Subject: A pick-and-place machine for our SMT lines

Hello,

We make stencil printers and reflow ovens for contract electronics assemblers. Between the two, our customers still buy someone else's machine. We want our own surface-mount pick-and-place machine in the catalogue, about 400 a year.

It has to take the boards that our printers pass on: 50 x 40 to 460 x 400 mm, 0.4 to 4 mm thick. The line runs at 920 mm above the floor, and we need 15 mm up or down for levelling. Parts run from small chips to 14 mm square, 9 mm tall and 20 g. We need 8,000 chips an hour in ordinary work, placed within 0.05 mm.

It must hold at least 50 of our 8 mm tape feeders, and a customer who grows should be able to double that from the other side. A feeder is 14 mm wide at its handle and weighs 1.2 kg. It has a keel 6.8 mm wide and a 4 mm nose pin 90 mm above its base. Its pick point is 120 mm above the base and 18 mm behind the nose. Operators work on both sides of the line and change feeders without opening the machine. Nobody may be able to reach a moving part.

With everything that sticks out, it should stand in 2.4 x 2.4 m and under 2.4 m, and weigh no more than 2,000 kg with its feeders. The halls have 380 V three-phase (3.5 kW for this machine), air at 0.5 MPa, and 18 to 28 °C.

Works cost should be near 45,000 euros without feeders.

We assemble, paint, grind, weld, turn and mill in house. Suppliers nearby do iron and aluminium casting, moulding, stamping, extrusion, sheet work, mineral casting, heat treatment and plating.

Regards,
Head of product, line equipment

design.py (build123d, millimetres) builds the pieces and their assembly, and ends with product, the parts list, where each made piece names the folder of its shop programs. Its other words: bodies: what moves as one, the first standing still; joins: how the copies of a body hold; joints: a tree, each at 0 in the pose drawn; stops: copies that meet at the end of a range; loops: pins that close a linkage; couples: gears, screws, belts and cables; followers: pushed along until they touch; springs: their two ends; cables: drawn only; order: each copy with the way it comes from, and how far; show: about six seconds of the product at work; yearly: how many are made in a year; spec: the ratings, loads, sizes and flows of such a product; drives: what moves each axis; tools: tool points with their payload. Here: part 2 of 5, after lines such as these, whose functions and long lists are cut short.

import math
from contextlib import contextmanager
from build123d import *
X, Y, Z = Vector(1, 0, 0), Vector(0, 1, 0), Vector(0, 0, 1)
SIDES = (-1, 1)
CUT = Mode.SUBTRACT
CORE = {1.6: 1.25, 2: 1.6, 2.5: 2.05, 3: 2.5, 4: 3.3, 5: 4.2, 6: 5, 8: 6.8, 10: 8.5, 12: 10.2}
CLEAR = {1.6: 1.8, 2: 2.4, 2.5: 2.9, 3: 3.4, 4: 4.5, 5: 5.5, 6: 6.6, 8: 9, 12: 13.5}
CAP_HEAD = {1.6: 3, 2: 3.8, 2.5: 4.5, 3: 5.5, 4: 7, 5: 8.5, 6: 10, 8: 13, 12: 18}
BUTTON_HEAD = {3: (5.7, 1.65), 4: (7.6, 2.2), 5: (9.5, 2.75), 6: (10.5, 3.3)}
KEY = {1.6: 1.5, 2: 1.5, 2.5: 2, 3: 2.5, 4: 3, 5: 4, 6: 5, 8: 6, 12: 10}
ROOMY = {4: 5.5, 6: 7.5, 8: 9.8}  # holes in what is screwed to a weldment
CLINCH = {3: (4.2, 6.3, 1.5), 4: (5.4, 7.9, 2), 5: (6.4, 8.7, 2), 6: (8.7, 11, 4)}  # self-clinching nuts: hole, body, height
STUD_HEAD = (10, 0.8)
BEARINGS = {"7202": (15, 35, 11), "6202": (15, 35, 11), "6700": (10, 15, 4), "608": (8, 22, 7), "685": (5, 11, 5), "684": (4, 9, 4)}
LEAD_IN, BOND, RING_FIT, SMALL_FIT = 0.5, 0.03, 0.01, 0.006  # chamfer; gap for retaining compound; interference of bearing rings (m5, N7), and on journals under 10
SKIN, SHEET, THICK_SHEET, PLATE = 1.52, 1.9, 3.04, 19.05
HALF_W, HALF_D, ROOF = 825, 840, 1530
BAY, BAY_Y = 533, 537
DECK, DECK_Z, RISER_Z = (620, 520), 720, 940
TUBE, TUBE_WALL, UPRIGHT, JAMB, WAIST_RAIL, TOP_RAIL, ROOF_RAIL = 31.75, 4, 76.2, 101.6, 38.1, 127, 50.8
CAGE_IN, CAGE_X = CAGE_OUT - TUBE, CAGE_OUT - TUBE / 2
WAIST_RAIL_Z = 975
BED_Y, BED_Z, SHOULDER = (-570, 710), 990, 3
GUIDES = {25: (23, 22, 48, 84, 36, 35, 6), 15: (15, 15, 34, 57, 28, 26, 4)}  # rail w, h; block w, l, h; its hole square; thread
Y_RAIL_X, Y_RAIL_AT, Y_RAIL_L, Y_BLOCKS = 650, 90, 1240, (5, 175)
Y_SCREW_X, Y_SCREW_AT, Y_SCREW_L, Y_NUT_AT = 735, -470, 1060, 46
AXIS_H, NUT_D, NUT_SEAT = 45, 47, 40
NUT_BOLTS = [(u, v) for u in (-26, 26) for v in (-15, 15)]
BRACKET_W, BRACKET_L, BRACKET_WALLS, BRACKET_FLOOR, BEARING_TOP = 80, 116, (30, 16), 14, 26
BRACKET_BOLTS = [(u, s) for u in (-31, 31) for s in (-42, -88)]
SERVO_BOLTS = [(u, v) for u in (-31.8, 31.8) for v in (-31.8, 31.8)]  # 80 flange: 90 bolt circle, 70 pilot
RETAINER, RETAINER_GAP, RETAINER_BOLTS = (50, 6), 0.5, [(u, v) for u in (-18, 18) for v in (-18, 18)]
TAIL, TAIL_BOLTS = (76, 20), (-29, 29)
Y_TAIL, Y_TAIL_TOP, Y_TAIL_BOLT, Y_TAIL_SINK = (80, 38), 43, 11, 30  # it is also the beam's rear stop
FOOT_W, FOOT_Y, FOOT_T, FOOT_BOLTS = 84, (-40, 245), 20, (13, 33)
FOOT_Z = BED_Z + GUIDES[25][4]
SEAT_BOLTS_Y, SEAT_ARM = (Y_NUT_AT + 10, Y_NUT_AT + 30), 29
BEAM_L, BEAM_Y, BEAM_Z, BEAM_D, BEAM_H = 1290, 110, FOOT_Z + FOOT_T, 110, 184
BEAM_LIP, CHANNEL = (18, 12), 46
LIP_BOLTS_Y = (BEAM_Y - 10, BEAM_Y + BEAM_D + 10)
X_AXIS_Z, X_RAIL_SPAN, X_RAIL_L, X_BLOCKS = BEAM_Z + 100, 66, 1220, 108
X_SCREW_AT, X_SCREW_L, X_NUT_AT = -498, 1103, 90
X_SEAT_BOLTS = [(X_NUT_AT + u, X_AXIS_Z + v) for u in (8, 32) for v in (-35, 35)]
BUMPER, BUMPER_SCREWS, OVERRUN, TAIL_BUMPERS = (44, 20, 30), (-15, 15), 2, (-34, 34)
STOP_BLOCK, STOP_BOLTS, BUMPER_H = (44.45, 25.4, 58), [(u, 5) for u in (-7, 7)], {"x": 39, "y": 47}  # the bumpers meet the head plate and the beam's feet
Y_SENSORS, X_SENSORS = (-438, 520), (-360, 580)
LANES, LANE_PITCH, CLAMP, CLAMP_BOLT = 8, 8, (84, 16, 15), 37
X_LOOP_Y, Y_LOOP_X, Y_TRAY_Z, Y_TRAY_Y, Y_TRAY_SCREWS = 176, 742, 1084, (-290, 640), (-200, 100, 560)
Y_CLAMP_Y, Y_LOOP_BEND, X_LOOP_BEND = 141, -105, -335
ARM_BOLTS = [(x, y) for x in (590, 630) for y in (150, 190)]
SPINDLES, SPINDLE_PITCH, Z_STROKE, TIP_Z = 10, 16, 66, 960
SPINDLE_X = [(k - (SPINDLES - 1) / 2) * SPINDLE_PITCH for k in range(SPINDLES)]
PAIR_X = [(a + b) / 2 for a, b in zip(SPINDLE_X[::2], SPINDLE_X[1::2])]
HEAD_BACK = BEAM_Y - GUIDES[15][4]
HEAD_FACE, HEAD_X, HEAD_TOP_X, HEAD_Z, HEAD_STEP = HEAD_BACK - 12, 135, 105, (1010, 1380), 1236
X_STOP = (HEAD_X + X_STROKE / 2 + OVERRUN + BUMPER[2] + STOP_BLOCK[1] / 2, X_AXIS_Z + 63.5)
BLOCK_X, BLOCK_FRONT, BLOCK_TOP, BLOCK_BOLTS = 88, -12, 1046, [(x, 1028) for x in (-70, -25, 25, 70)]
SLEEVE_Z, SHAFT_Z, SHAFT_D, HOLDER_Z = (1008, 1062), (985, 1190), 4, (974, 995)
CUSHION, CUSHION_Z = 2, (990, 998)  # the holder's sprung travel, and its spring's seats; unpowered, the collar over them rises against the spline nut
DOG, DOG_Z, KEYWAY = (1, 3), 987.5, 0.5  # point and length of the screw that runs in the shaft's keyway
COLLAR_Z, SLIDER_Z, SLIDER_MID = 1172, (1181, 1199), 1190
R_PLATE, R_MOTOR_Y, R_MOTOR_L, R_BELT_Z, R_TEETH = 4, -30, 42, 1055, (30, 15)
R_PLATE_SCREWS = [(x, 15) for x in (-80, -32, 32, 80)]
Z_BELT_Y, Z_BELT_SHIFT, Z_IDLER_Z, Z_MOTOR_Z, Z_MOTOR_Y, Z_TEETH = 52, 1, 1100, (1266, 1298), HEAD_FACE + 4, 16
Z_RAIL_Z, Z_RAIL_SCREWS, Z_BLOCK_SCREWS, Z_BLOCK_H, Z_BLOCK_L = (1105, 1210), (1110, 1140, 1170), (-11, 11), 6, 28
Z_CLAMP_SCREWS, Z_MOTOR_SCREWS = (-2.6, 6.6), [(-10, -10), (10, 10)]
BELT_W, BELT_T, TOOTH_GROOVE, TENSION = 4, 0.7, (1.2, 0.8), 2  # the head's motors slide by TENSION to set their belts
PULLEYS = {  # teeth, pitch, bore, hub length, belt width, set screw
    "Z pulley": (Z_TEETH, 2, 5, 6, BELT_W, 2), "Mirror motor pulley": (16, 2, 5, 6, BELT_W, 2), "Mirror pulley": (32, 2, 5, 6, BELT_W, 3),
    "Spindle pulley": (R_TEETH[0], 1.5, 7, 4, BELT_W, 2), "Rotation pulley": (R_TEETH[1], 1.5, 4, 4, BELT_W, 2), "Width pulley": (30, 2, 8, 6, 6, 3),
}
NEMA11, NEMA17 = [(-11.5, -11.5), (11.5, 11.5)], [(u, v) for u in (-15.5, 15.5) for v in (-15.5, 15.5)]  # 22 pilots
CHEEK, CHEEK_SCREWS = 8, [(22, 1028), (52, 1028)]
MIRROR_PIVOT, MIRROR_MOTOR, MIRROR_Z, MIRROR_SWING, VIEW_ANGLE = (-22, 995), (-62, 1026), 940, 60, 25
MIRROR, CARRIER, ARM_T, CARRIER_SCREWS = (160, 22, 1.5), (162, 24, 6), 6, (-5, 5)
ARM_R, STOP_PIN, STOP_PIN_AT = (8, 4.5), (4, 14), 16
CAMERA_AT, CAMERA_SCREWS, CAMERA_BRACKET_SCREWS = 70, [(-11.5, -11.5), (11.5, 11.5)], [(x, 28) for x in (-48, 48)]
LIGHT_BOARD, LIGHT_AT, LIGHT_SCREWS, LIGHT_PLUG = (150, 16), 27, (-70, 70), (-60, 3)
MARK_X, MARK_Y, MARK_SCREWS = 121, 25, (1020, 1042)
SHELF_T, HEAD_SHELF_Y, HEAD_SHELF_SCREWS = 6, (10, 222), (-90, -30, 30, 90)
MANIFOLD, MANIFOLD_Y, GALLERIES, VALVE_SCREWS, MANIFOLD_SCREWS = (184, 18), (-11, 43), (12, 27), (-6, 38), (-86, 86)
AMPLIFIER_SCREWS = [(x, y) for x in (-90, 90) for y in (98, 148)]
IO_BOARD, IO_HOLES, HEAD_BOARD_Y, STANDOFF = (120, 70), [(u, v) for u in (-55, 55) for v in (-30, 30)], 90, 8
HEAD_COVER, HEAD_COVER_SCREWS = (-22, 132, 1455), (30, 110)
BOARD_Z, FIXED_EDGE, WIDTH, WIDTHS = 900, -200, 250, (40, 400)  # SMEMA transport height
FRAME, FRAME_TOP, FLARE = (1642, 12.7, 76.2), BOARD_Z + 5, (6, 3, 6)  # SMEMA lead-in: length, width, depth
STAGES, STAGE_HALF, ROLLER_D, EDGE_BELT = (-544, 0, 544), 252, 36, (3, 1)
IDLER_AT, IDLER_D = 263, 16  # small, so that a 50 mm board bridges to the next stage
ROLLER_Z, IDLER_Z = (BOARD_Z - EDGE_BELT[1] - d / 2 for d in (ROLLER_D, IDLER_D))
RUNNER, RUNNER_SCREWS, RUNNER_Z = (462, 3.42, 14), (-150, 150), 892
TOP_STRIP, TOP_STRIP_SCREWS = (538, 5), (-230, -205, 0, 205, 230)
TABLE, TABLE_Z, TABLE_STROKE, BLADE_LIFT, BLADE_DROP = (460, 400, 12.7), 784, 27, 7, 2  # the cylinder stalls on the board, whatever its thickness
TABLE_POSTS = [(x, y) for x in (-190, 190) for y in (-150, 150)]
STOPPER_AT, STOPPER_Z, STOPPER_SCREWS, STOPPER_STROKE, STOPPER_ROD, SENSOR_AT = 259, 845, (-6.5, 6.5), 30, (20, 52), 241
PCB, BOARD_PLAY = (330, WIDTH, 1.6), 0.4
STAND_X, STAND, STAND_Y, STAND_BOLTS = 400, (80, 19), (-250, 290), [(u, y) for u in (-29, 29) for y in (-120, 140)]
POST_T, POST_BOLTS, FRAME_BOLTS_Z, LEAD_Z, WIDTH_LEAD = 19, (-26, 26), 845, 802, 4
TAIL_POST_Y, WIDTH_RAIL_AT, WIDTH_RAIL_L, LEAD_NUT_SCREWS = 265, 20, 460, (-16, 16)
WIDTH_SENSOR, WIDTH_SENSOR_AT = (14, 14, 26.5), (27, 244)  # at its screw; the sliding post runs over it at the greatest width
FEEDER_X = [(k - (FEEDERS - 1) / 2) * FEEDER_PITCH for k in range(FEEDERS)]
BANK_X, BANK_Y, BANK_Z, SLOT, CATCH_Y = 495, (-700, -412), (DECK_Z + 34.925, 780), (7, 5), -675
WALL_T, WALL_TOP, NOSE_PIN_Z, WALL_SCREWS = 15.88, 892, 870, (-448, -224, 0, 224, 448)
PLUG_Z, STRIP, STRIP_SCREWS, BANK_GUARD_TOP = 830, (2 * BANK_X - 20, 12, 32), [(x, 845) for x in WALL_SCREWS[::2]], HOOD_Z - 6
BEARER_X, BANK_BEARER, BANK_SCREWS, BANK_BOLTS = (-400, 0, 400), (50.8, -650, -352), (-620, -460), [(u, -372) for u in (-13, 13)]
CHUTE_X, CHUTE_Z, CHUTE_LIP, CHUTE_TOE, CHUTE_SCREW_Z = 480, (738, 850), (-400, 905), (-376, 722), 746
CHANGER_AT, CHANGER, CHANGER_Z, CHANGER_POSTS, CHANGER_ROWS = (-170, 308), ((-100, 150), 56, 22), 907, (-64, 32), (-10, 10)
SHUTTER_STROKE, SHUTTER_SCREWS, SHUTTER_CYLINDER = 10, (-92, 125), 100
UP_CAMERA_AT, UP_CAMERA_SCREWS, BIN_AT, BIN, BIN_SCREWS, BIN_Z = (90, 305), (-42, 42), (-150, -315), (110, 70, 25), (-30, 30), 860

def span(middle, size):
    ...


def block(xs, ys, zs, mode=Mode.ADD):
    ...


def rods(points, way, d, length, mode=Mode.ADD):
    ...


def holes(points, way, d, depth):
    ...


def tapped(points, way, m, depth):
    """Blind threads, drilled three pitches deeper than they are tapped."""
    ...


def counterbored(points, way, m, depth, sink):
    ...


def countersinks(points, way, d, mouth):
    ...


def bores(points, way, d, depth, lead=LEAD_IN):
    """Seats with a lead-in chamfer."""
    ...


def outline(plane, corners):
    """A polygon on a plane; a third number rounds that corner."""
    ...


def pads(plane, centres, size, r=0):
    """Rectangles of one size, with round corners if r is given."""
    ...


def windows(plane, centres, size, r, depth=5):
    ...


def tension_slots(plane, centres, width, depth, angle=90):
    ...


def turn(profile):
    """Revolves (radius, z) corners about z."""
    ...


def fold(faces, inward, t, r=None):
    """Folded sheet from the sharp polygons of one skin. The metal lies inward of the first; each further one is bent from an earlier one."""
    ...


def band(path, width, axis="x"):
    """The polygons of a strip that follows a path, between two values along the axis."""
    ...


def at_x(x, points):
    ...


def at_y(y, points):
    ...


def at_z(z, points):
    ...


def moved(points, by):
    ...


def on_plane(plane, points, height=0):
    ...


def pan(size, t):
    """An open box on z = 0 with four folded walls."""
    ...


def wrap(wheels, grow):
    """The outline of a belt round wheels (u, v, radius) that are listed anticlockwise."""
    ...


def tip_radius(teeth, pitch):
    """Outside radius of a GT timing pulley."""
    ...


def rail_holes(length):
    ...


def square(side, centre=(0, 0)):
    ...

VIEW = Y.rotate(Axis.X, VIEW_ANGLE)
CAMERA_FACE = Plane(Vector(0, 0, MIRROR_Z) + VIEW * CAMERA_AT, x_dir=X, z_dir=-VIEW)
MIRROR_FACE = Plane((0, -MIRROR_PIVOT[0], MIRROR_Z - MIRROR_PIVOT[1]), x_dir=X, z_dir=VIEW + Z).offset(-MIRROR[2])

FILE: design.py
def make_motor_bracket():
    half, (near, far), (_, race, width) = BRACKET_W / 2, BRACKET_WALLS, BEARINGS["7202"]
    floor = BRACKET_FLOOR - AXIS_H
    with BuildPart() as part:
        block((-half, half), (-AXIS_H, floor), (-BRACKET_L, 0))
        block((-half, half), (floor, BEARING_TOP), (-near, 0))
        block((-half, half), (floor, half), (-BRACKET_L, far - BRACKET_L))
        bores([(0, 0, 0)], -Z, race, 2 * width + 2)
        holes([(0, 0, 0)], -Z, race - 5, near)
        bores([(0, 0, -BRACKET_L)], Z, 70, 4)
        holes([(0, 0, -BRACKET_L)], Z, 52, far)
        holes(at_y(floor, BRACKET_BOLTS), -Y, CLEAR[6], BRACKET_FLOOR)
        tapped(at_z(0, RETAINER_BOLTS), -Z, 4, 12)
        tapped(at_z(-BRACKET_L, SERVO_BOLTS), Z, 6, 10)
    return part.part


def make_bearing_retainer():
    """It stands off the bracket, so that its spigot clamps the outer rings."""
    spigot = 2 + RETAINER_GAP
    with BuildPart() as part:
        extrude(pads(Plane.XY, [(0, 0)], (RETAINER[0], RETAINER[0]), 7), amount=RETAINER[1])
        rods([(0, 0, 0)], -Z, BEARINGS["7202"][1] - 0.2, spigot)
        holes([(0, 0, -spigot)], Z, 29, RETAINER[1] + spigot)
        holes(at_z(0, RETAINER_BOLTS), Z, CLEAR[4], RETAINER[1])
    return part.part


def tail_housing(size, top):
    extrude(pads(Plane.XY, [(0, (top - AXIS_H) / 2)], (size[0], top + AXIS_H), 2), amount=size[1])
    bores([(0, 0, 0)], Z, BEARINGS["6202"][1], TAIL[1] - 4)
    holes([(0, 0, 0)], Z, 29, size[1])


def make_tail_block():
    with BuildPart() as part:
        tail_housing(TAIL, BEARING_TOP)
        counterbored([(u, BEARING_TOP, TAIL[1] / 2) for u in TAIL_BOLTS], -Y, 6, BEARING_TOP + AXIS_H, 21)
    return part.part


def make_y_tail_block():
    """Its two bumpers meet the nut's seat above and below the screw."""
    with BuildPart() as part:
        tail_housing(Y_TAIL, Y_TAIL_TOP)
        counterbored([(u, Y_TAIL_TOP, Y_TAIL_BOLT) for u in TAIL_BOLTS], -Y, 8, Y_TAIL_TOP + AXIS_H, Y_TAIL_SINK)
        tapped([(u, v, 0) for u in BUMPER_SCREWS for v in TAIL_BUMPERS], Z, 4, 12)
    return part.part


def make_stop_block():
    w, t, h = STOP_BLOCK
    with BuildPart() as part:
        block(span(0, w), span(0, t), (0, h))
        holes(at_z(0, STOP_BOLTS), Z, CLEAR[8], h)
        tapped([(u, t / 2, z) for u in BUMPER_SCREWS for z in BUMPER_H.values()], -Y, 4, 12)
    return part.part


def make_beam_foot():
    with BuildPart() as part:
        extrude(pads(Plane.XY, [(0, sum(FOOT_Y) / 2)], (FOOT_W, FOOT_Y[1] - FOOT_Y[0]), 5), amount=FOOT_T)
        counterbored([(u, v, FOOT_T) for y in Y_BLOCKS for u, v in square(GUIDES[25][5], (0, y))], -Z, 6, FOOT_T, 7)
        holes([(s * u, y, 0) for s in SIDES for u in FOOT_BOLTS for y in LIP_BOLTS_Y + SEAT_BOLTS_Y], Z, 6, FOOT_T)
    return part.part


def make_y_nut_seat():
    """Hangs outboard of the right foot; the left one is the same piece turned round."""
    foot, top = FOOT_Z + FOOT_T - BED_Z - AXIS_H, FOOT_Z + FOOT_T + SEAT_ARM - BED_Z - AXIS_H
    arm = Y_RAIL_X - Y_SCREW_X
    with BuildPart() as part:
        extrude(outline(Plane.XY, [(arm + 5, foot), (-31, foot, 8), (-31, -35, 6), (36, -35, 6), (36, top, 6), (arm + 5, top, 3)]), amount=NUT_SEAT / 2, both=True)
        bores([(0, 0, -NUT_SEAT / 2)], Z, NUT_D, NUT_SEAT)
        for s in SIDES:
            holes(at_z(s * NUT_SEAT / 2, [(v, u) for u, v in NUT_BOLTS]), Z * -s, 6, 15)
        holes(at_z(-NUT_SEAT / 2, [(v, u) for u, v in NUT_BOLTS]), Z, CORE[6], NUT_SEAT)
        holes([(arm + u, top, s * 10) for u in FOOT_BOLTS for s in SIDES], -Y, CLEAR[6], SEAT_ARM)
    return part.part


def make_x_nut_seat():
    face, back = BEAM_Y - HEAD_BACK, 8 - AXIS_H  # its back trips the limit sensors
    with BuildPart() as part:
        extrude(pads(Plane.XY, [(0, (face + back) / 2)], (2 * CHANNEL - 8, face - back), 2), amount=NUT_SEAT)
        bores([(0, 0, 0)], Z, NUT_D, NUT_SEAT)
        tapped(at_z(0, NUT_BOLTS), Z, 6, 16)
        tapped([(z - X_AXIS_Z, face, x - X_NUT_AT) for x, z in X_SEAT_BOLTS], -Y, 5, 12)
    return part.part


def beam_section(stock=0):
    """Outline and cells of the extrusion as (y, z); stock is left on the rail seats."""
    axis, (lip, lip_t) = X_AXIS_Z - BEAM_Z, BEAM_LIP
    rim = [(-lip, 0), (BEAM_D + lip, 0), (BEAM_D + lip, lip_t), (BEAM_D, lip_t), (BEAM_D, BEAM_H), (-stock, BEAM_H), (-stock, axis + CHANNEL), (AXIS_H, axis + CHANNEL), (AXIS_H, axis - CHANNEL), (-stock, axis - CHANNEL)]
    rim += [(-stock, lip_t + 4), (2, lip_t + 4), (2, lip_t), (-lip, lip_t)]
    floor, back, low, high = AXIS_H + 13, BEAM_D - 6, axis - CHANNEL - 6, axis + CHANNEL + 6
    cells = [[(13, 7), (back - 7, 7), (floor - 4, low), (13, low)], [(back, 9), (back, axis - 5), (floor + 2, low + 3)], [(floor, low + 10), (back - 4, axis), (floor, high - 10)]]
    return rim, cells + [[(back, axis + 5), (back, BEAM_H - 12), (floor + 2, high - 3)], [(13, high), (floor - 4, high), (back - 12, BEAM_H - 9), (13, BEAM_H - 9)]]


def make_beam():
    rim, cells = beam_section()
    axis, start = X_AXIS_Z - BEAM_Z, Plane.YZ.offset(-BEAM_L / 2)
    with BuildPart() as part:
        extrude(outline(start, rim), amount=BEAM_L)
        for cell in cells:
            extrude(outline(start, cell), amount=BEAM_L, mode=CUT)
        holes([(x, 0, axis + s * X_RAIL_SPAN) for x in rail_holes(X_RAIL_L) for s in SIDES], Y, 4, 13)
        holes([(s * (X_STOP[0] - v), 0, X_STOP[1] + u - BEAM_Z) for s in SIDES for u, v in STOP_BOLTS], Y, 8, 13)
        holes([(X_SCREW_AT + v, AXIS_H, axis + u) for u, v in BRACKET_BOLTS] + [(X_SCREW_AT + X_SCREW_L + TAIL[1] / 2, AXIS_H, axis + u) for u in TAIL_BOLTS], Y, 6, 13)
        holes([(x, AXIS_H, axis) for x in X_SENSORS], Y, 4, 13)
        holes([(s * (Y_RAIL_X - u), y - BEAM_Y, 0) for s in SIDES for u in FOOT_BOLTS for y in LIP_BOLTS_Y], Z, CLEAR[6], BEAM_LIP[1])
        holes([(x, y - BEAM_Y, BEAM_H) for x, y in ARM_BOLTS + [(0, X_LOOP_Y - CLAMP_BOLT)]], -Z, 4, 9)
        tapped([(0, X_LOOP_Y + CLAMP_BOLT - BEAM_Y, BEAM_H)], -Z, 4, 7)
    return part.part


def make_cable_arm():
    with BuildPart() as part:
        extrude(pads(Plane.XY, [((ARM_BOLTS[0][0] + Y_LOOP_X) / 2 + 15, X_LOOP_Y)], (Y_LOOP_X - ARM_BOLTS[0][0] + 62, 96), 6), amount=THICK_SHEET)
        holes(at_z(0, ARM_BOLTS), Z, CLEAR[4], THICK_SHEET)
        holes([(Y_LOOP_X + s * CLAMP_BOLT, Y_CLAMP_Y, 0) for s in SIDES], Z, CLINCH[4][0], THICK_SHEET)
    return part.part


def make_cable_tray():
    with BuildPart() as part:
        fold(band([(Y_LOOP_X - 46, Y_TRAY_Z), (CAGE_IN, Y_TRAY_Z), (CAGE_IN, BED_Z + 1)], Y_TRAY_Y, "y"), -Z, THICK_SHEET)
        holes([(CAGE_IN, y, WAIST_RAIL_Z + WAIST_RAIL * 2 / 3) for y in Y_TRAY_SCREWS], -X, ROOMY[4], THICK_SHEET)
        holes([(Y_LOOP_X + s * CLAMP_BOLT, Y_CLAMP_Y, Y_TRAY_Z) for s in SIDES], -Z, CLINCH[4][0], THICK_SHEET)
    return part.part


# Head

Z_MOTORS = [(x + Z_BELT_SHIFT, Z_MOTOR_Z[k % 2]) for k, x in enumerate(SPINDLE_X)]
X_BLOCK_SCREWS = [p for a in SIDES for b in SIDES for p in square(GUIDES[15][5], (a * X_BLOCKS, X_AXIS_Z + b * X_RAIL_SPAN))]
Z_PULLEY_R = tip_radius(Z_TEETH, 2)
WEB = Z_PULLEY_R - Z_BELT_SHIFT  # the slider's web lies against the belt's left run
SHELF_TOP = HEAD_Z[1] + SHELF_T
CAMERA_KNEE = (HEAD_Z[0] - CAMERA_FACE.origin.Z) / CAMERA_FACE.y_dir.Z
HEAD_CLAMP = [(0, X_LOOP_Y + s * CLAMP_BOLT) for s in SIDES]


def make_head_plate():
    face, back, t = Plane.XZ.offset(-HEAD_FACE), Plane.XZ.offset(-HEAD_BACK), HEAD_BACK - HEAD_FACE
    edge = [(HEAD_X, HEAD_Z[0], 4), (HEAD_X, HEAD_STEP, 4), (HEAD_TOP_X, HEAD_STEP + 30, 20), (HEAD_TOP_X, HEAD_Z[1], 2)]
    with BuildPart() as part:
        extrude(outline(face, edge + [(-x, *rest) for x, *rest in reversed(edge)]), amount=-t)
        extrude(pads(back, [(Z_BELT_SHIFT, sum(Z_MOTOR_Z) / 2)], (182, 68), 7), amount=HEAD_BACK - Z_MOTOR_Y, mode=CUT)
        windows(face, [(s * 45, 1342) for s in SIDES], (70, 36), 8, t)
        windows(face, [(0, 1070)], (140, 26), 8, t)
        tension_slots(face, Z_MOTORS, 20.1, t)
        tension_slots(face, [p for at in Z_MOTORS for p in moved(Z_MOTOR_SCREWS, at)], 3, t)
        holes(at_y(HEAD_FACE, X_BLOCK_SCREWS + [(s * MARK_X, z) for s in SIDES for z in MARK_SCREWS]), Y, CLEAR[4], t)
        holes(at_y(HEAD_FACE, X_SEAT_BOLTS + BLOCK_BOLTS), Y, CLEAR[5], t)
        holes([(x + Z_BELT_SHIFT, HEAD_FACE, Z_IDLER_Z) for x in SPINDLE_X], Y, 3, t)
        tapped([(x, HEAD_FACE, z) for x in SPINDLE_X for z in Z_RAIL_SCREWS], Y, 1.6, 5)
        tapped([(x, HEAD_FACE + t / 2, HEAD_Z[1]) for x in HEAD_SHELF_SCREWS], -Z, 4, 12)
    return part.part


def make_spindle_block():
    _, race, _ = BEARINGS["6700"]
    tops, height = [(x, 0, BLOCK_TOP) for x in SPINDLE_X], BLOCK_TOP - HEAD_Z[0]
    with BuildPart() as part:
        block((-BLOCK_X, BLOCK_X), (BLOCK_FRONT, HEAD_FACE), (HEAD_Z[0], BLOCK_TOP))
        extrude(pads(Plane.XY.offset(BLOCK_TOP), [(0, 37)], (136, 28), 7), amount=12 - height, mode=CUT)
        bores(tops, -Z, race, height - 2, 0.3)
        holes(tops, -Z, 13, height)
        tapped(at_z(BLOCK_TOP, R_PLATE_SCREWS), -Z, 3, 8)
        tapped(at_y(HEAD_FACE, BLOCK_BOLTS), -Y, 5, 11)
        tapped(at_z(HEAD_Z[0], CAMERA_BRACKET_SCREWS), Z, 3, 7)
        for s in SIDES:
            tapped(at_x(s * BLOCK_X, CHEEK_SCREWS), X * -s, 4, 10)
    return part.part


def make_rotation_plate():
    with BuildPart() as part:
        extrude(pads(Plane.XY, [(0, -13)], (2 * BLOCK_X - 2, 68), 3), amount=R_PLATE)
        holes([(x, 0, 0) for x in SPINDLE_X], Z, 13, R_PLATE)
        tension_slots(Plane.XY, [(x, R_MOTOR_Y) for x in PAIR_X], 22.1, R_PLATE)
        tension_slots(Plane.XY, [p for x in PAIR_X for p in moved(NEMA11, (x, R_MOTOR_Y))], 3, R_PLATE)
        holes(at_z(0, R_PLATE_SCREWS), Z, CLEAR[3], R_PLATE)
    return part.part


SPLINE_NUT = (8, 18)


def make_sleeve():
    length, journal, nut = SLEEVE_Z[1] - SLEEVE_Z[0], BLOCK_TOP - SLEEVE_Z[0], SPLINE_NUT[0] / 2
    r = (BEARINGS["6700"][0] + RING_FIT) / 2
    with BuildPart() as part:
        turn([(nut, 0), (r - 0.3, 0), (r, 0.3), (r, journal), (5.75, journal), (5.75, journal + 5), (3.5, journal + 5), (3.5, length - 0.3), (3.2, length), (2.3, length), (2.3, SPLINE_NUT[1]), (nut, SPLINE_NUT[1])])
    return part.part


def make_bearing_spacer():
    _, race, width = BEARINGS["6700"]
    length = BLOCK_TOP - HEAD_Z[0] - 2 - 2 * width
    with BuildPart() as part:
        turn([(6.5, 0), (race / 2 - 0.05, 0), (race / 2 - 0.05, length), (6.5, length)])
    return part.part


def make_return_spring():
    with BuildPart() as part:
        turn([(2.75, 0), (3.25, 0), (3.25, COLLAR_Z - SLEEVE_Z[1]), (2.75, COLLAR_Z - SLEEVE_Z[1])])
    return part.part


def make_cushion_spring():
    with BuildPart() as part:
        turn([(3.65, 0), (4.15, 0), (4.15, CUSHION_Z[1] - CUSHION_Z[0]), (3.65, CUSHION_Z[1] - CUSHION_Z[0])])
    return part.part


def make_spindle_collar():
    length, r = SLIDER_Z[0] - COLLAR_Z, SHAFT_D / 2 + 0.01
    with BuildPart() as part:
        turn([(r, 0), (4.5, 0), (4.5, length - 1.3), (4.2, length - 1), (2.8, length - 1), (2.8, length), (r, length)])
        holes([(0, -4.5, 4)], Y, 2, 4.5)
    return part.part


def make_nozzle_holder():
    """Slides on the shaft's end; its neck guides the spring."""
    length, shoulder, r = HOLDER_Z[1] - HOLDER_Z[0], CUSHION_Z[0] - HOLDER_Z[0], SHAFT_D / 2
    with BuildPart() as part:
        turn([(3.15, 0), (4.2, 0), (4.5, 0.3), (4.5, shoulder), (3.5, shoulder), (3.5, length - 0.3), (3.2, length), (r, length), (r, 9), (2.85, 9), (2.85, 0.8)])
        holes([(0, -4.5, DOG_Z - HOLDER_Z[0])], Y, 2, 4.5)
    return part.part


NOZZLE_RING, NOZZLE_DISC, NOZZLE_TIP = 4.6, (-6, -4), TIP_Z - HOLDER_Z[0]  # from the shoulder that meets the holder


def nozzle(tip):
    """Shank with its seal, shoulder, neck for the changer's shutter, and disc; the tip runs from the bore round to the disc."""
    (low, high), (under, over) = span(NOZZLE_RING, 1.3), NOZZLE_DISC
    turn([*tip, (5, under), (5, over), (2.8, over), (2.8, -1), (4.5, -1), (4.5, 0), (2.8, 0), (2.8, low), (2, low), (2, high), (2.8, high), (2.8, 7.6), (2.4, 8), (0.9, 8), (0.9, NOZZLE_TIP + 6)])


def make_nozzle():
    with BuildPart() as part:
        nozzle([(0.4, NOZZLE_TIP + 6), (0.4, NOZZLE_TIP), (0.8, NOZZLE_TIP), (0.8, NOZZLE_TIP + 2), (2, NOZZLE_TIP + 6), (2, NOZZLE_DISC[0])])
    return part.part


def make_wide_nozzle():
    with BuildPart() as part:
        nozzle([(2.5, NOZZLE_TIP + 6), (2.5, NOZZLE_TIP), (3, NOZZLE_TIP), (3, NOZZLE_DISC[0])])
    return part.part


CERAMIC_Z = NOZZLE_TIP + 4  # where the fine nozzle's steel ends


def make_fine_nozzle():
    with BuildPart() as part:
        nozzle([(0.9, CERAMIC_Z), (2, CERAMIC_Z), (2, NOZZLE_DISC[0])])
    return part.part


def make_slider():
    foot, (low, high) = HEAD_FACE - Z_BLOCK_H, (z - SLIDER_MID for z in SLIDER_Z)
    _, race, width = BEARINGS["684"]
    half = [(foot, Z_BLOCK_L / 2), (foot - 3, Z_BLOCK_L / 2), (foot - 3, 4, 1.3), (16, 4, 5), (6.5, high)]
    with BuildPart() as part:
        extrude(outline(Plane.YZ, half + [(y, -z, *r) for y, z, *r in reversed(half)]), amount=WEB, both=True)
        block((-6.5, 6.5), (-6.5, 6.5), (low, high))
        bores([(0, 0, low)], Z, race - RING_FIT, width, 0.3)
        holes([(0, 0, low)], Z, 5.7, width + 1.3)  # O-ring of the vacuum swivel
        holes([(0, 0, low)], Z, CORE[5], high - low)
        holes([(0, 0, high)], -Z, 5, 6)
        holes([(0, foot, z) for z in Z_BLOCK_SCREWS], -Y, CLEAR[2], 3)
        holes([(-WEB, Z_BELT_Y + y, 0) for y in Z_CLAMP_SCREWS], X, 2, 2 * WEB)
        with BuildSketch(Plane.YZ.offset(-WEB)), Locations((Z_BELT_Y + BELT_W / 2, 0)), GridLocations(0, PULLEYS["Z pulley"][1], 1, 3):
            SlotCenterToCenter(BELT_W + 0.4, TOOTH_GROOVE[0])  # the belt's teeth lie in these
        extrude(amount=TOOTH_GROOVE[1], mode=CUT)
    return part.part


def make_belt_clamp():
    with BuildPart() as part:
        extrude(pads(Plane.XY, [(0, BELT_W / 2)], (8, 14), 1), amount=2.5)
        block((-4, 4), (-0.2, BELT_W + 0.2), (0, BELT_T - 0.1), CUT)
        holes([(0, y, 0) for y in Z_CLAMP_SCREWS], Z, CLEAR[2], 2.5)
    return part.part


CARRIER_HOLES = sorted(tuple(p)[1:] for p in on_plane(MIRROR_FACE, [(0, v) for v in CARRIER_SCREWS], -CARRIER[2] / 2))


def mirror_stop(hole, side, swing):
    """Where a pin touches the arm's flank on that side, with the mirror swung back from its view by that angle."""
    way = Vector(0, *hole)
    out = way.normalized().rotate(Axis.X, side * math.degrees(math.acos((ARM_R[0] - ARM_R[1]) / way.length)))
    p = (out * (ARM_R[0] + STOP_PIN[0] / 2) + out.rotate(Axis.X, -90 * side) * STOP_PIN_AT).rotate(Axis.X, -swing)
    return MIRROR_PIVOT[0] + p.Y, MIRROR_PIVOT[1] + p.Z


MIRROR_STOPS = [mirror_stop(CARRIER_HOLES[0], -1, MIRROR_SWING), mirror_stop(CARRIER_HOLES[1], 1, 0)]


def make_cheek(side, nose):
    _, race, width = BEARINGS["685"]
    (y, z), inner = MIRROR_PIVOT, side * BLOCK_X
    with BuildPart() as part:
        extrude(outline(Plane.YZ.offset(inner), [(62, BLOCK_TOP, 3), *nose, (y + 24, HEAD_Z[0] + 2, 8), (62, HEAD_Z[0] + 2, 3)]), amount=side * CHEEK)
        bores([(inner, y, z)], X * side, race - RING_FIT, width, 0.3)
        holes([(inner, y, z)], X * side, 9, CHEEK)
        holes(at_x(inner, CHEEK_SCREWS), X * side, CLEAR[4], CHEEK)
        if side > 0:
            tension_slots(Plane.YZ.offset(inner), [MIRROR_MOTOR], 20.1, CHEEK, 0)
            tension_slots(Plane.YZ.offset(inner), moved(Z_MOTOR_SCREWS, MIRROR_MOTOR), 3, CHEEK, 0)
        else:
            bores(at_x(inner, MIRROR_STOPS), -X, STOP_PIN[0], CHEEK, 0.3)
    return part.part


def make_left_cheek():
    y, z = MIRROR_PIVOT
    return make_cheek(-1, [(y - 25, BLOCK_TOP, 3), (y - 25, z - 19, 6), (y + 21, z - 19, 6)])


def make_right_cheek():
    (y, z), (front, foot) = MIRROR_PIVOT, (v - 18 for v in MIRROR_MOTOR)
    return make_cheek(1, [(front, BLOCK_TOP, 3), (front, foot, 3), (y - 24, foot, 8), (y - 11, z - 11, 6), (y + 10, z - 11, 6)])


def make_mirror_shaft():
    r, (tail, end) = (BEARINGS["685"][0] + SMALL_FIT) / 2, (-BLOCK_X - CHEEK, BLOCK_X + CHEEK + 12)
    with BuildPart() as part:
        turn([(0, tail), (r - 0.3, tail), (r, tail + 0.3), (r, -BLOCK_X), (3.175, -BLOCK_X), (3.175, BLOCK_X), (r, BLOCK_X), (r, end - 0.3), (r - 0.3, end), (0, end)])
    return part.part


def make_mirror_arm():
    with BuildPart() as part:
        extrude(Plane.YZ * wrap([(0, 0, ARM_R[0]), *((y, z, ARM_R[1]) for y, z in CARRIER_HOLES)], 0), amount=ARM_T / 2, both=True)
        holes([(-ARM_T / 2, 0, 0)], X, 6.4, ARM_T)
        holes(at_x(-ARM_T / 2, CARRIER_HOLES), X, CLEAR[2.5], ARM_T)
        holes([(0, 0, ARM_R[0])], -Z, 3, ARM_R[0])
    return part.part


def make_mirror_carrier():
    length, width, t = CARRIER
    with BuildPart() as part:
        block(span(0, length), span(0, width), (-t, 0))
        for s in SIDES:
            tapped([(s * length / 2, v, -t / 2) for v in CARRIER_SCREWS], X * -s, 2.5, 7)
    return part.part


def make_camera_bracket():
    low, knee = (tuple(p)[1:] for p in on_plane(CAMERA_FACE, [(0, -17), (0, CAMERA_KNEE)]))
    with BuildPart() as part:
        fold(band([low, knee, (CAMERA_BRACKET_SCREWS[0][1] - 7, HEAD_Z[0])], (-82, 82)), -VIEW, SHEET)
        holes(on_plane(CAMERA_FACE, [(x, 0) for x in PAIR_X]), -VIEW, 17, SHEET)
        holes(on_plane(CAMERA_FACE, [p for x in PAIR_X for p in moved(CAMERA_SCREWS, (x, 0))]), -VIEW, CLEAR[2.5], SHEET)
        holes(on_plane(CAMERA_FACE, [(x, LIGHT_AT) for x in LIGHT_SCREWS]), -VIEW, CLINCH[3][0], SHEET)
        holes(at_z(HEAD_Z[0], CAMERA_BRACKET_SCREWS), -Z, CLEAR[3], SHEET)
    return part.part


def make_camera_mount():
    with BuildPart() as part:
        block(span(0, 25.4), (MARK_Y + 14.5, HEAD_FACE), span(sum(MARK_SCREWS) / 2, 38.1))
        holes([(0, HEAD_FACE, z) for z in MARK_SCREWS], -Y, CLEAR[4], HEAD_FACE - MARK_Y)
    return part.part


def make_head_shelf():
    with BuildPart() as part:
        extrude(pads(Plane.XY, [(0, sum(HEAD_SHELF_Y) / 2)], (2 * HEAD_TOP_X, HEAD_SHELF_Y[1] - HEAD_SHELF_Y[0]), 4), amount=SHELF_T)
        windows(Plane.XY, [(0, 54)], (90, 16), 7, SHELF_T)
        windows(Plane.XY, [(s * 58, 186) for s in SIDES], (66, 48), 8, SHELF_T)
        holes([(x, (HEAD_FACE + HEAD_BACK) / 2, 0) for x in HEAD_SHELF_SCREWS] + at_z(0, AMPLIFIER_SCREWS), Z, CLEAR[4], SHELF_T)
        holes(at_z(0, [(x, VALVE_SCREWS[1]) for x in MANIFOLD_SCREWS] + HEAD_CLAMP), Z, 4, SHELF_T)
        holes(at_z(0, moved(IO_HOLES, (0, HEAD_BOARD_Y))), Z, 3, SHELF_T)
        for s in SIDES:
            tapped([(s * HEAD_TOP_X, y, SHELF_T / 2) for y in HEAD_COVER_SCREWS], X * -s, 3, 8)
    return part.part


OUTLET_Y = 2

def make_manifold():
    """Vacuum and blow-off galleries run along it; each valve joins one of them to its spindle's outlet."""
    length, height = MANIFOLD
    with BuildPart() as part:
        block(span(0, length), MANIFOLD_Y, (0, height))
        holes([(-length / 2, y, height / 2) for y in GALLERIES], X, CORE[10], length)
        for s in SIDES:
            holes([(s * length / 2, y, height / 2) for y in GALLERIES], X * -s, 10, 13)
        holes([(x, y, height) for x in SPINDLE_X for y in GALLERIES], -Z, 2.2, height / 2)
        holes([(x, OUTLET_Y, height) for x in SPINDLE_X], -Z, 2.2, height)
        tapped([(x, OUTLET_Y, 0) for x in SPINDLE_X], Z, 5, 6)
        tapped([(x, y, height) for x in SPINDLE_X for y in VALVE_SCREWS], -Z, 2, 5.5)
        holes([(x, VALVE_SCREWS[1], 0) for x in MANIFOLD_SCREWS], Z, CLEAR[4], height)
    return part.part


def make_head_cover():
    (front, back, top), half, foot = HEAD_COVER, HEAD_TOP_X + SKIN, HEAD_Z[1] - 3
    with BuildPart() as part:
        sides = [band([(s * half, top), (s * half, foot)], (front + SKIN + 0.3, back), "y")[0] for s in SIDES]
        fold([at_z(top, [(-half, front), (half, front), (half, back), (-half, back)]), *sides, band([(front, top), (front, foot)], (-HEAD_TOP_X, HEAD_TOP_X))[0]], -Z, SKIN)
        windows(Plane.XZ.offset(-front), [(x, top - 32) for x in SPINDLE_X], (5, 36), 2.4, SKIN)
        windows(Plane.YZ.offset(half), [(sum(GALLERIES) / 2, SHELF_TOP + MANIFOLD[1] / 2 + 2)], (32, 16), 4, SKIN)
        holes([(-half, y, SHELF_TOP - SHELF_T / 2) for y in HEAD_COVER_SCREWS], X, CLEAR[3], 2 * half)
    return part.part


def make_io_board():
    with BuildPart() as part:
        extrude(pads(Plane.XY, [(0, 0)], IO_BOARD, 3), amount=1.6)
        holes(at_z(0, IO_HOLES), Z, 3.2, 1.6)
    return part.part


def make_light_board():
    with BuildPart() as part:
        extrude(pads(Plane.XY, [(0, 0)], LIGHT_BOARD, 2), amount=1.6)
        holes([(x, 0, 0) for x in LIGHT_SCREWS], Z, 3.2, 1.6)
    return part.part


# Conveyor: each frame is drawn with its guiding face at y = 0 and the board toward +y

STAND_TOP, TABLE_TOP = DECK_Z + STAND[1], TABLE_Z + TABLE[2]
SLIDE_TOP, REAR_EDGE = STAND_TOP + GUIDES[15][4], FIXED_EDGE + WIDTH + BOARD_PLAY
SLIDE_BLOCK_Y, SHOULDER_SCREW = -6, (6, 1.8)


def make_conveyor_frame():
    length, t, height = FRAME
    motors = [(x - STAGE_HALF, ROLLER_Z) for x in STAGES]
    motor_screws = at_y(0, [p for at in motors for p in moved(NEMA17, at)])
    with BuildPart() as part:
        block(span(0, length), (-t, 0), (FRAME_TOP - height, FRAME_TOP))
        for s in SIDES:
            flare = [(s * length / 2, 0), (s * (length / 2 - FLARE[0]), 0), (s * length / 2, -FLARE[1])]
            extrude(outline(Plane.XY.offset(FRAME_TOP), flare), amount=FLARE[2], dir=-Z, mode=CUT)
        holes(at_y(0, motors), -Y, 22.5, t)
        holes(motor_screws, -Y, CLEAR[3], t)
        countersinks(motor_screws, -Y, CLEAR[3], 6.8)
        holes([(x + IDLER_AT, 0, IDLER_Z) for x in STAGES], -Y, 5, t)
        holes([(x + u, 0, RUNNER_Z) for x in STAGES for u in RUNNER_SCREWS], -Y, 4, t)
        holes([(s * STAND_X + u, 0, FRAME_BOLTS_Z) for s in SIDES for u in POST_BOLTS], -Y, 6, t)
        holes([(x + u, 0, STOPPER_Z) for x in STAGES for u in (SENSOR_AT, *(STOPPER_AT + v for v in STOPPER_SCREWS))], -Y, 3, t)
        tapped([(x + u, -t / 2, FRAME_TOP) for x in STAGES for u in TOP_STRIP_SCREWS], -Z, 3, 8)
    return part.part


def make_belt_runner():
    length, t, height = RUNNER
    with BuildPart() as part:
        extrude(pads(Plane.XZ, [(0, BOARD_Z - EDGE_BELT[1] - height / 2)], (length, height), 3), amount=-t)
        holes([(u, 0, RUNNER_Z) for u in RUNNER_SCREWS], Y, CLEAR[4], t)
    return part.part


def make_top_strip():
    with BuildPart() as part:
        extrude(pads(Plane.XY, [(0, (TOP_STRIP[1] - FRAME[1]) / 2)], (TOP_STRIP[0], TOP_STRIP[1] + FRAME[1]), 3), amount=SHEET)
        holes([(u, -FRAME[1] / 2, 0) for u in TOP_STRIP_SCREWS], Z, CLEAR[3], SHEET)
    return part.part


def make_clamp_blade():
    face, half, top, foot = Plane.XZ.offset(-RUNNER[1] - 0.15), RUNNER[0] / 2, BOARD_Z - BLADE_DROP, TABLE_TOP + TABLE_STROKE - BLADE_LIFT
    edge = [(half, top, 1), (half, top - 28, 3), (175, top - 28, 5), (175, foot, 2), (125, foot, 2), (125, top - 28, 5)]
    with BuildPart() as part:
        extrude(outline(face, edge + [(-x, *rest) for x, *rest in reversed(edge)]), amount=-SKIN)
        with BuildSketch(face), Locations(*((u, RUNNER_Z - 4.15) for u in RUNNER_SCREWS)):
            SlotCenterToCenter(8, SHOULDER_SCREW[0] + 0.3, rotation=90)
        extrude(amount=-SKIN, mode=CUT)
    return part.part


def make_drive_roller():
    r = ROLLER_D / 2
    with BuildPart() as part:
        turn([(2.51, 0), (r, 0), (r, 3.3), (r + 0.75, 3.3), (r + 0.75, 4.3), (8, 4.3), (8, 10.5), (7.5, 11), (2.51, 11)])
        holes([(0, -8, 7.7)], Y, 3, 8)
    return part.part


def make_conveyor_stand():
    posts = [(u, y) for u in POST_BOLTS for y in (FIXED_EDGE - FRAME[1] - POST_T / 2, TAIL_POST_Y + POST_T / 2)]
    with BuildPart() as part:
        block(span(0, STAND[0]), STAND_Y, (0, STAND[1]))
        counterbored(at_z(0, posts), Z, 6, STAND[1], 7)
        holes(at_z(0, STAND_BOLTS), Z, CLEAR[8], STAND[1])
        tapped([(0, WIDTH_RAIL_AT + v, STAND[1]) for v in rail_holes(WIDTH_RAIL_L)] + at_z(STAND[1], [WIDTH_SENSOR_AT]), -Z, 4, 10)
    return part.part


def lead_post(top):
    """A post on the stand with a seat for the lead screw's bearing in its face at y = 0."""
    extrude(pads(Plane.XZ, [(0, (STAND_TOP + top) / 2)], (70, top - STAND_TOP), 2), amount=-POST_T)
    bores([(0, 0, LEAD_Z)], Y, BEARINGS["608"][1] - RING_FIT, BEARINGS["608"][2])
    holes([(0, 0, LEAD_Z)], Y, 18, POST_T)
    tapped([(u, POST_T / 2, STAND_TOP) for u in POST_BOLTS], Z, 6, 15)


def make_fixed_post():
    with BuildPart() as part:
        lead_post(FRAME_BOLTS_Z + 12)
        holes([(u, 0, FRAME_BOLTS_Z) for u in POST_BOLTS], Y, CLEAR[6], POST_T)
    return part.part


def make_tail_post():
    with BuildPart() as part:
        lead_post(LEAD_Z + 26)
        holes(at_y(0, moved(NEMA17, (0, LEAD_Z))), Y, CLEAR[3], POST_T)
    return part.part


def make_sliding_post():
    near, far = FRAME[1], FRAME[1] + POST_T
    with BuildPart() as part:
        extrude(outline(Plane.YZ, [(-26, SLIDE_TOP), (far, SLIDE_TOP), (far, FRAME_BOLTS_Z + 12), (near, FRAME_BOLTS_Z + 12), (near, SLIDE_TOP + 10), (-26, SLIDE_TOP + 10)]), amount=35, both=True)
        holes(at_z(SLIDE_TOP, square(GUIDES[15][5], (0, SLIDE_BLOCK_Y))), Z, CLEAR[4], 10)
        holes([(0, far, LEAD_Z)], -Y, 22.5, POST_T)
        holes([(u, far, LEAD_Z) for u in LEAD_NUT_SCREWS], -Y, 4, POST_T)
        holes([(u, far, FRAME_BOLTS_Z) for u in POST_BOLTS], -Y, CLEAR[6], POST_T)
    return part.part


def make_pin_table():
    with BuildPart() as part:
        extrude(pads(Plane.XY, [(0, 0)], TABLE, 8), amount=TABLE[2])
        holes(at_z(TABLE[2], TABLE_POSTS + [(0, 0)]), -Z, CLEAR[6], TABLE[2])
        countersinks(at_z(TABLE[2], TABLE_POSTS + [(0, 0)]), -Z, CLEAR[6], 13.5)
    return part.part


# Feeder banks and stations

def make_feeder_plate():
    with BuildPart() as part:
        block((-BANK_X, BANK_X), BANK_Y, BANK_Z)
        extrude(pads(Plane.XY.offset(BANK_Z[1]), [(x, sum(BANK_Y) / 2) for x in FEEDER_X], (SLOT[0], BANK_Y[1] - BANK_Y[0])), amount=-SLOT[1], mode=CUT)
        block((-BANK_X, BANK_X), span(CATCH_Y, 8), (BANK_Z[0], BANK_Z[0] + 2), CUT)  # the feeders' latches catch here
        tapped([(x, y, BANK_Z[0]) for x in BEARER_X for y in BANK_SCREWS], Z, 8, 12)
        for y, way in zip(BANK_Y, (Y, -Y)):
            tapped([(x, y, BANK_Z[0] + 10) for x in WALL_SCREWS], way, 6, 16)
    return part.part


def make_feeder_wall():
    with BuildPart() as part:
        extrude(pads(Plane.XZ.offset(-BANK_Y[1]), [(0, (BANK_Z[0] + WALL_TOP) / 2)], (2 * BANK_X, WALL_TOP - BANK_Z[0]), 3), amount=-WALL_T)
        holes([(x, BANK_Y[1], NOSE_PIN_Z) for x in FEEDER_X], Y, 4.1, WALL_T)
        holes([(x, BANK_Y[1], BANK_Z[0] + 10) for x in WALL_SCREWS], Y, CLEAR[6], WALL_T)
        holes([(x, BANK_Y[1], PLUG_Z) for x in FEEDER_X], Y, 7.5, WALL_T)
        holes(at_y(BANK_Y[1], STRIP_SCREWS), Y, 4, WALL_T)
    return part.part


def make_bank_guard():
    """Shuts the bay that holds no feeders, out to the hood's lip."""
    with BuildPart() as part:
        fold(band([(BANK_Y[0], BANK_Z[0]), (BANK_Y[0], BANK_GUARD_TOP), (5 - HALF_D, BANK_GUARD_TOP)], (5 - BAY, BAY - 5)), -Y, THICK_SHEET)
        fillet(part.edges().filter_by(Axis.Z).group_by(Axis.Y)[0], 6)
        holes([(x, BANK_Y[0], BANK_Z[0] + 10) for x in WALL_SCREWS], -Y, CLEAR[6], THICK_SHEET)
    return part.part


def make_feeder_bearer():
    height = BANK_Z[0] - DECK_Z
    with BuildPart() as part:
        block(span(0, BANK_BEARER[0]), BANK_BEARER[1:], (0, height))
        counterbored([(0, y, 0) for y in BANK_SCREWS], Z, 8, height, 15)
        holes(at_z(0, BANK_BOLTS), Z, CLEAR[8], height)
        tapped([(0, BANK_BEARER[2], CHUTE_SCREW_Z - DECK_Z)], -Y, 4, 9)
    return part.part


def make_tape_chute():
    """Turns the spent tape down behind the wall; its tongues lead it out under the plate, between the bearers."""
    heel, knee = ((BANK_BEARER[2], z) for z in CHUTE_Z)
    ends = [-CHUTE_X, *(u for x in BEARER_X for u in span(x, BANK_BEARER[0] + 4)), CHUTE_X]
    with BuildPart() as part:
        tongues = [band([heel, CHUTE_TOE], xs)[0] for xs in zip(ends[::2], ends[1::2])]
        fold(band([heel, knee, CHUTE_LIP], (-CHUTE_X, CHUTE_X)) + tongues, Y, SKIN)
        holes([(x, BANK_BEARER[2], CHUTE_SCREW_Z) for x in BEARER_X], Y, ROOMY[4], SKIN)
    return part.part


NOZZLE_POCKETS, NOZZLE_SEAT = [(x, y) for x in SPINDLE_X for y in CHANGER_ROWS], 2.1


def make_nozzle_rack():
    (left, right), width, t = CHANGER
    with BuildPart() as part:
        extrude(pads(Plane.XY, [((left + right) / 2, 0)], (right - left, width), 3), amount=-t)
        holes(at_z(0, NOZZLE_POCKETS), -Z, 10.4, NOZZLE_SEAT)
        holes(at_z(0, NOZZLE_POCKETS), -Z, 6.5, t)
        counterbored([(x, 0, 0) for x in CHANGER_POSTS], -Z, 6, t, 10)
        tapped([(x, 0, 0) for x in SHUTTER_SCREWS], -Z, 4, 12)
        tapped([(SHUTTER_CYLINDER, y, -t) for y in STOPPER_SCREWS], Z, 3, 9)
    return part.part


def make_shutter():
    tab, top, rod_z = SHUTTER_CYLINDER + STOPPER_ROD[1] + SKIN, SKIN + 0.1, -CHANGER[2] - STOPPER_ROD[0]
    with BuildPart() as part:
        fold(band([(CHANGER[0][0] - 14, top), (tab, top), (tab, rod_z - 8)], span(0, CHANGER[1] - 6), "y"), -Z, SKIN)
        holes(at_z(top, moved(NOZZLE_POCKETS, (-SHUTTER_STROKE, 0))), -Z, 10.8, SKIN)
        with BuildSketch():
            with Locations(*((-SHUTTER_STROKE / 2, y) for y in CHANGER_ROWS)):
                SlotCenterToCenter(SPINDLE_X[-1] - SPINDLE_X[0] + SHUTTER_STROKE + 2, 6.4)
            with Locations(*((x - SHUTTER_STROKE / 2, 0) for x in SHUTTER_SCREWS)):
                SlotCenterToCenter(SHUTTER_STROKE, SHOULDER_SCREW[0] + 0.3)
        extrude(amount=top, mode=CUT)
        holes([(tab, 0, rod_z)], -X, CLEAR[3], SKIN)
    return part.part


def make_reject_bin():
    with BuildPart() as part:
        pan(BIN, SKIN)
        holes([(u, 0, 0) for u in BIN_SCREWS], Z, CLEAR[6], SKIN)
    return part.part


# Bought parts, drawn to their outer sizes; the parts of one unit share an origin. Belts are drawn without their teeth, and electrical units as boxes on lugs

def socket(z, af, depth):
    with BuildSketch(Plane.XY.offset(z)) as sketch:
        RegularPolygon(af / 2, 6, major_radius=False)
    extrude(sketch.sketch, amount=-depth, mode=CUT)


def hexagon(z, af, height):
    with BuildSketch(Plane.XY.offset(z)) as sketch:
        RegularPolygon(af / 2, 6, major_radius=False)
    extrude(sketch.sketch, amount=height)


def ring(outside, bore, zs):
    turn([(bore / 2, zs[0]), (outside / 2, zs[0]), (outside / 2, zs[1]), (bore / 2, zs[1])])


def make_ring(outside, bore, *zs):
    with BuildPart() as part:
        ring(outside, bore, zs)
    return part.part


def make_screw(kind, m, length):
    r = m / 2
    with BuildPart() as part:
        if kind == "Screw":
            turn([(0, -length), (r, -length), (r, 0), (CAP_HEAD[m] / 2, 0), (CAP_HEAD[m] / 2, m), (0, m)])
            socket(m, KEY[m], 0.55 * m)
        elif kind == "Button screw":
            d, h = BUTTON_HEAD[m]
            turn([(0, -length), (r, -length), (r, 0), (d / 2, 0), (d / 2, 0.15 * h), (0.42 * d, 0.55 * h), (0.26 * d, h), (0, h)])
            socket(h, 0.63 * m, 0.6 * h)
        elif kind == "Flat screw":
            turn([(0, -length), (r, -length), (r, -0.62 * m), (1.12 * m, 0), (0, 0)])
            socket(0, 0.66 * m, 0.4 * m)
        else:
            rods([(0, 0, 0)], -Z, m, length)
            socket(0, 0.45 * m, 0.35 * length)
    return part.part


def make_nut(af, bore, height):
    with BuildPart() as part:
        hexagon(0, af, height)
        holes([(0, 0, 0)], Z, bore, height)
    return part.part


def make_clinch_nut(m):
    hole, body, height = CLINCH[m]
    with BuildPart() as part:
        ring(body, m, (0, height))
        ring(hole, m, (-0.9, 0))
    return part.part


def make_headed(shank, length, head, height, shoulder=None):
    """Panel locks and shoulder screws."""
    with BuildPart() as part:
        d, rise = shoulder or (shank, 0)
        rods([(0, 0, 0)], -Z, shank, length)
        rods([(0, 0, 0)], Z, d, rise + 1)
        turn([(0, rise), (head / 2, rise), (head / 2, rise + height - 1), (head / 2 - 1, rise + height), (0, rise + height)])
        socket(rise + height, 0.7 * shank, 0.6 * height)
    return part.part


def make_stud(m, length):
    with BuildPart() as part:
        rods([(0, 0, 0)], Z, m, length)
        rods([(0, 0, 0)], -Z, STUD_HEAD[0], STUD_HEAD[1] + 0.02)
    return part.part


def make_pillar(length):
    with BuildPart() as part:
        hexagon(0, 17, length)
        rods([(0, 0, 0)], -Z, 6, 12)
        holes([(0, 0, length)], -Z, 6, 18)
    return part.part


def make_clip():
    with BuildPart() as part:
        ring(12, 6, (0, 0.7))
        block((-2.6, 2.6), (0, 7), (0, 0.7), CUT)
    return part.part


def make_o_ring():
    with BuildPart() as part:
        Torus(2.5, 0.5)
    return part.part


def make_race(name, outer):
    bore, outside, width = BEARINGS[name]
    middle = bore + 0.32 * (outside - bore)
    return make_ring(outside, middle + 0.4, 0, width) if outer else make_ring(middle, bore, 0, width)


def make_foot():
    with BuildPart() as part:
        turn([(0, 0), (57.5, 0, 2), (57.5, 10, 4), (46, 27, 10), (26, 33), (26, 46, 4), (15, 48), (15, 185), (0, 185)])
    return part.part


def make_rail(size, length):
    w, h, *_, m = GUIDES[size]
    with BuildPart() as part:
        block(span(0, w), span(0, length), (0, h))
        for s in SIDES:
            block((s * w / 2, s * (w / 2 - 2)), span(0, length), (0.4 * h, 0.7 * h), CUT)
        counterbored([(0, v, h) for v in rail_holes(length)], -Z, m, h, m + 2)
    return part.part


def make_guide_block(size):
    w, h, width, length, height, pitch, m = GUIDES[size]
    with BuildPart() as part:
        block(span(0, width), span(0, length), (0.26 * h, height))
        block(span(0, w + 0.1), span(0, length), (0, h + 0.05), CUT)
        for s in SIDES:
            block((s * (w / 2 + 1), s * (w / 2 - 1.9)), span(0, length), (0.4 * h + 0.05, 0.7 * h - 0.05))
        holes(at_z(height, square(pitch)), -Z, m, 9)
    return part.part


def make_z_rail():
    with BuildPart() as part:
        block((-2.5, 2.5), (HEAD_FACE - 3.7, HEAD_FACE), Z_RAIL_Z)
        for s in SIDES:
            block((s * 2.5, s * 2), (HEAD_FACE - 2.7, HEAD_FACE - 1.7), Z_RAIL_Z, CUT)
        holes([(0, HEAD_FACE, z) for z in Z_RAIL_SCREWS], -Y, CLEAR[1.6], 3.7)
        holes([(0, HEAD_FACE - 3.7, z) for z in Z_RAIL_SCREWS], Y, 3.3, 1.7)
    return part.part


def make_z_block():
    zs, top = span(SLIDER_MID, Z_BLOCK_L), HEAD_FACE - Z_BLOCK_H
    with BuildPart() as part:
        block((-6, 6), (top, HEAD_FACE - 1), zs)
        block((-2.53, 2.53), (HEAD_FACE - 3.73, HEAD_FACE), zs, CUT)
        for s in SIDES:
            block((s * 3, s * 2.03), (HEAD_FACE - 2.67, HEAD_FACE - 1.73), zs)
        holes([(0, top, SLIDER_MID + z) for z in Z_BLOCK_SCREWS], Y, 2, 2.3)
    return part.part


JOURNAL = -2 * BEARINGS["7202"][2] - 2  # where the pair of bearings ends
COUPLING_AT, COUPLING = -52, (44, 50)


def make_ball_screw(d, length):
    r, journal, end = d / 2, (BEARINGS["7202"][0] + RING_FIT) / 2, length + TAIL[1] - 4
    with BuildPart() as part:
        turn([(0, -70), (6, -70), (6, JOURNAL - 14), (7.5, JOURNAL - 14), (7.5, JOURNAL), (journal, JOURNAL), (journal, -2), (10, -2), (10, 12), (r, 13), (r, length - 6), (9.5, length - 5), (9.5, length + 4), (journal, length + 4), (journal, end), (0, end)])
    return part.part


def make_ball_nut(d):
    with BuildPart() as part:
        ring(74, d + 0.1, (-12, 0))
        block((-40, 40), (-25, 25), (-12, 0), Mode.INTERSECT)
        ring(NUT_D - 0.03, d + 0.1, (0, 48))
        holes(at_z(0, NUT_BOLTS), -Z, CLEAR[6], 12)
    return part.part


def make_coupling():
    d, length = COUPLING
    with BuildPart() as part:
        ring(d, 12, (-21, 0))
        ring(d - 6, 20, (21 - length, -21))
        ring(d, 19, (-length, 21 - length))
        for z in (-7, 7 - length):
            block((-0.6, 0.6), (0, d), span(z, 14), CUT)
    return part.part


def make_servo(length):
    with BuildPart() as part:
        extrude(pads(Plane.XY, [(0, 0)], (80, 80), 4), amount=-8)
        extrude(pads(Plane.XY.offset(-8), [(0, 0)], (80, 80), 4), amount=38 - length)
        holes(at_z(-8, SERVO_BOLTS), -Z, 24, length)
        rods([(0, 0, 30 - length)], -Z, 66, 30)  # encoder
        block((-14, 14), (30, 44), (34 - length, 60 - length))  # plugs
        rods([(0, 0, 0)], Z, 69.96, 3)
        holes(at_z(0, SERVO_BOLTS), -Z, CLEAR[6], 8)
        holes([(0, 0, 3)], -Z, 19.1, 60)
    return part.part


def make_small_motor(flange, length, pilot, shaft, screws, m):
    with BuildPart() as part:
        extrude(pads(Plane.XY, [(0, 0)], (flange, flange), flange / 14), amount=-length)
        rods([(0, 0, 0)], Z, pilot, 2)
        block((-4, 4), (-flange / 2 - 2, 0), (-length, 7 - length))  # plug
        holes(at_z(0, screws), -Z, m, 5)
        holes([(0, 0, 2)], -Z, shaft + 0.1, length - 4)
    return part.part


def make_shaft(d, inside, outside):
    with BuildPart() as part:
        rods([(0, 0, -inside)], Z, d, inside + outside)
    return part.part


def make_pulley(name):
    """Its belt runs from z = 0 to width; the hub lies below, with its set screw along x."""
    teeth, pitch, bore, hub, width, m = PULLEYS[name]
    r = tip_radius(teeth, pitch)
    with BuildPart() as part:
        with BuildSketch(Plane.XY.offset(-0.3)):
            Circle(r)
            with PolarLocations(r, teeth):
                Rectangle(0.7 * pitch, 0.5 * pitch, mode=CUT)
        extrude(amount=width + 0.6)
        rods([(0, 0, -1), (0, 0, width + 0.3)], Z, 2 * r + 1.4, 0.7)
        rods([(0, 0, -0.5)], -Z, bore + 4, hub - 0.5)
        holes([(0, 0, -hub)], Z, bore + 0.02, hub + width + 1)
        holes([(0, 0, -(hub + 1) / 2)], X, m, bore)
    return part.part


def make_idler(r, width, bore, back_flange):
    back = [(bore / 2, -1), (r + 0.7, -1), (r + 0.7, -0.3), (r, -0.3)] if back_flange else [(bore / 2, 0), (r, 0)]
    with BuildPart() as part:
        turn(back + [(r, width + 0.3), (r + 0.7, width + 0.3), (r + 0.7, width + 1), (bore / 2, width + 1)])
    return part.part


def make_belt(wheels, width, t):
    with BuildPart() as part:
        extrude(wrap(wheels, t), amount=width)
        extrude(wrap(wheels, 0), amount=width, mode=CUT)
    return part.part


def make_spline_shaft():
    (low, high), r, end = SHAFT_Z, SHAFT_D / 2, (SHAFT_D - BOND) / 2
    with BuildPart() as part:
        turn([(0.75, low), (end - 0.3, low), (end, low + 0.3), (end, CUSHION_Z[1]), (r, CUSHION_Z[1]), (r, SLIDER_Z[0]), (end, SLIDER_Z[0]), (end, high - 0.3), (end - 0.3, high), (0.75, high)])
        for s in SIDES:
            block((s * 1.6, s * 2.1), (-0.5, 0.5), (SLEEVE_Z[0] - 8, COLLAR_Z - 50), CUT)
        with BuildSketch(Plane.XZ.offset(r)), Locations((0, DOG_Z + CUSHION / 2)):
            SlotCenterToCenter(CUSHION, DOG[0] + 0.04, rotation=90)
        extrude(amount=-KEYWAY, mode=CUT)
    return part.part


def make_dog_screw():
    d, length = DOG
    with BuildPart() as part:
        turn([(0, -length), (d / 2, -length), (d / 2, 0.75 - length), (1, 0.75 - length), (1, 0), (0, 0)])
        socket(0, 0.9, 1)
    return part.part


def make_ceramic_tip():
    with BuildPart() as part:
        shank = 0.9 - BOND / 2
        turn([(0.08, NOZZLE_TIP), (0.18, NOZZLE_TIP), (0.3, NOZZLE_TIP + 1), (1.3, CERAMIC_Z - 0.5), (1.3, CERAMIC_Z), (shank, CERAMIC_Z), (shank, CERAMIC_Z + 3), (0.4, CERAMIC_Z + 3), (0.4, CERAMIC_Z - 1), (0.08, NOZZLE_TIP + 0.5)])
    return part.part


def make_spline_nut():
    zs = (SLEEVE_Z[0], SLEEVE_Z[0] + SPLINE_NUT[1])
    with BuildPart() as part:
        ring(SPLINE_NUT[0] - BOND, SHAFT_D + 0.04, zs)
        for s in SIDES:
            block((s * 1.63, s * 2.5), (-0.48, 0.48), zs)
    return part.part


def make_fitting(m, af, bore):
    with BuildPart() as part:
        hexagon(0, af, 5)
        rods([(0, 0, 5)], Z, af - 1, 6)
        rods([(0, 0, 0)], -Z, m, 0.8 * m)
        holes([(0, 0, -m)], Z, bore, m + 11)
    return part.part


def make_valve():
    with BuildPart() as part:
        block(span(0, 15), (VALVE_SCREWS[0] - 4, VALVE_SCREWS[1] + 4), (0, 6))
        block(span(0, 15), (VALVE_SCREWS[0] + 4, VALVE_SCREWS[1] - 4), (6, 38))
        holes([(0, y, 0) for y in VALVE_SCREWS], Z, CLEAR[2], 6)
    return part.part
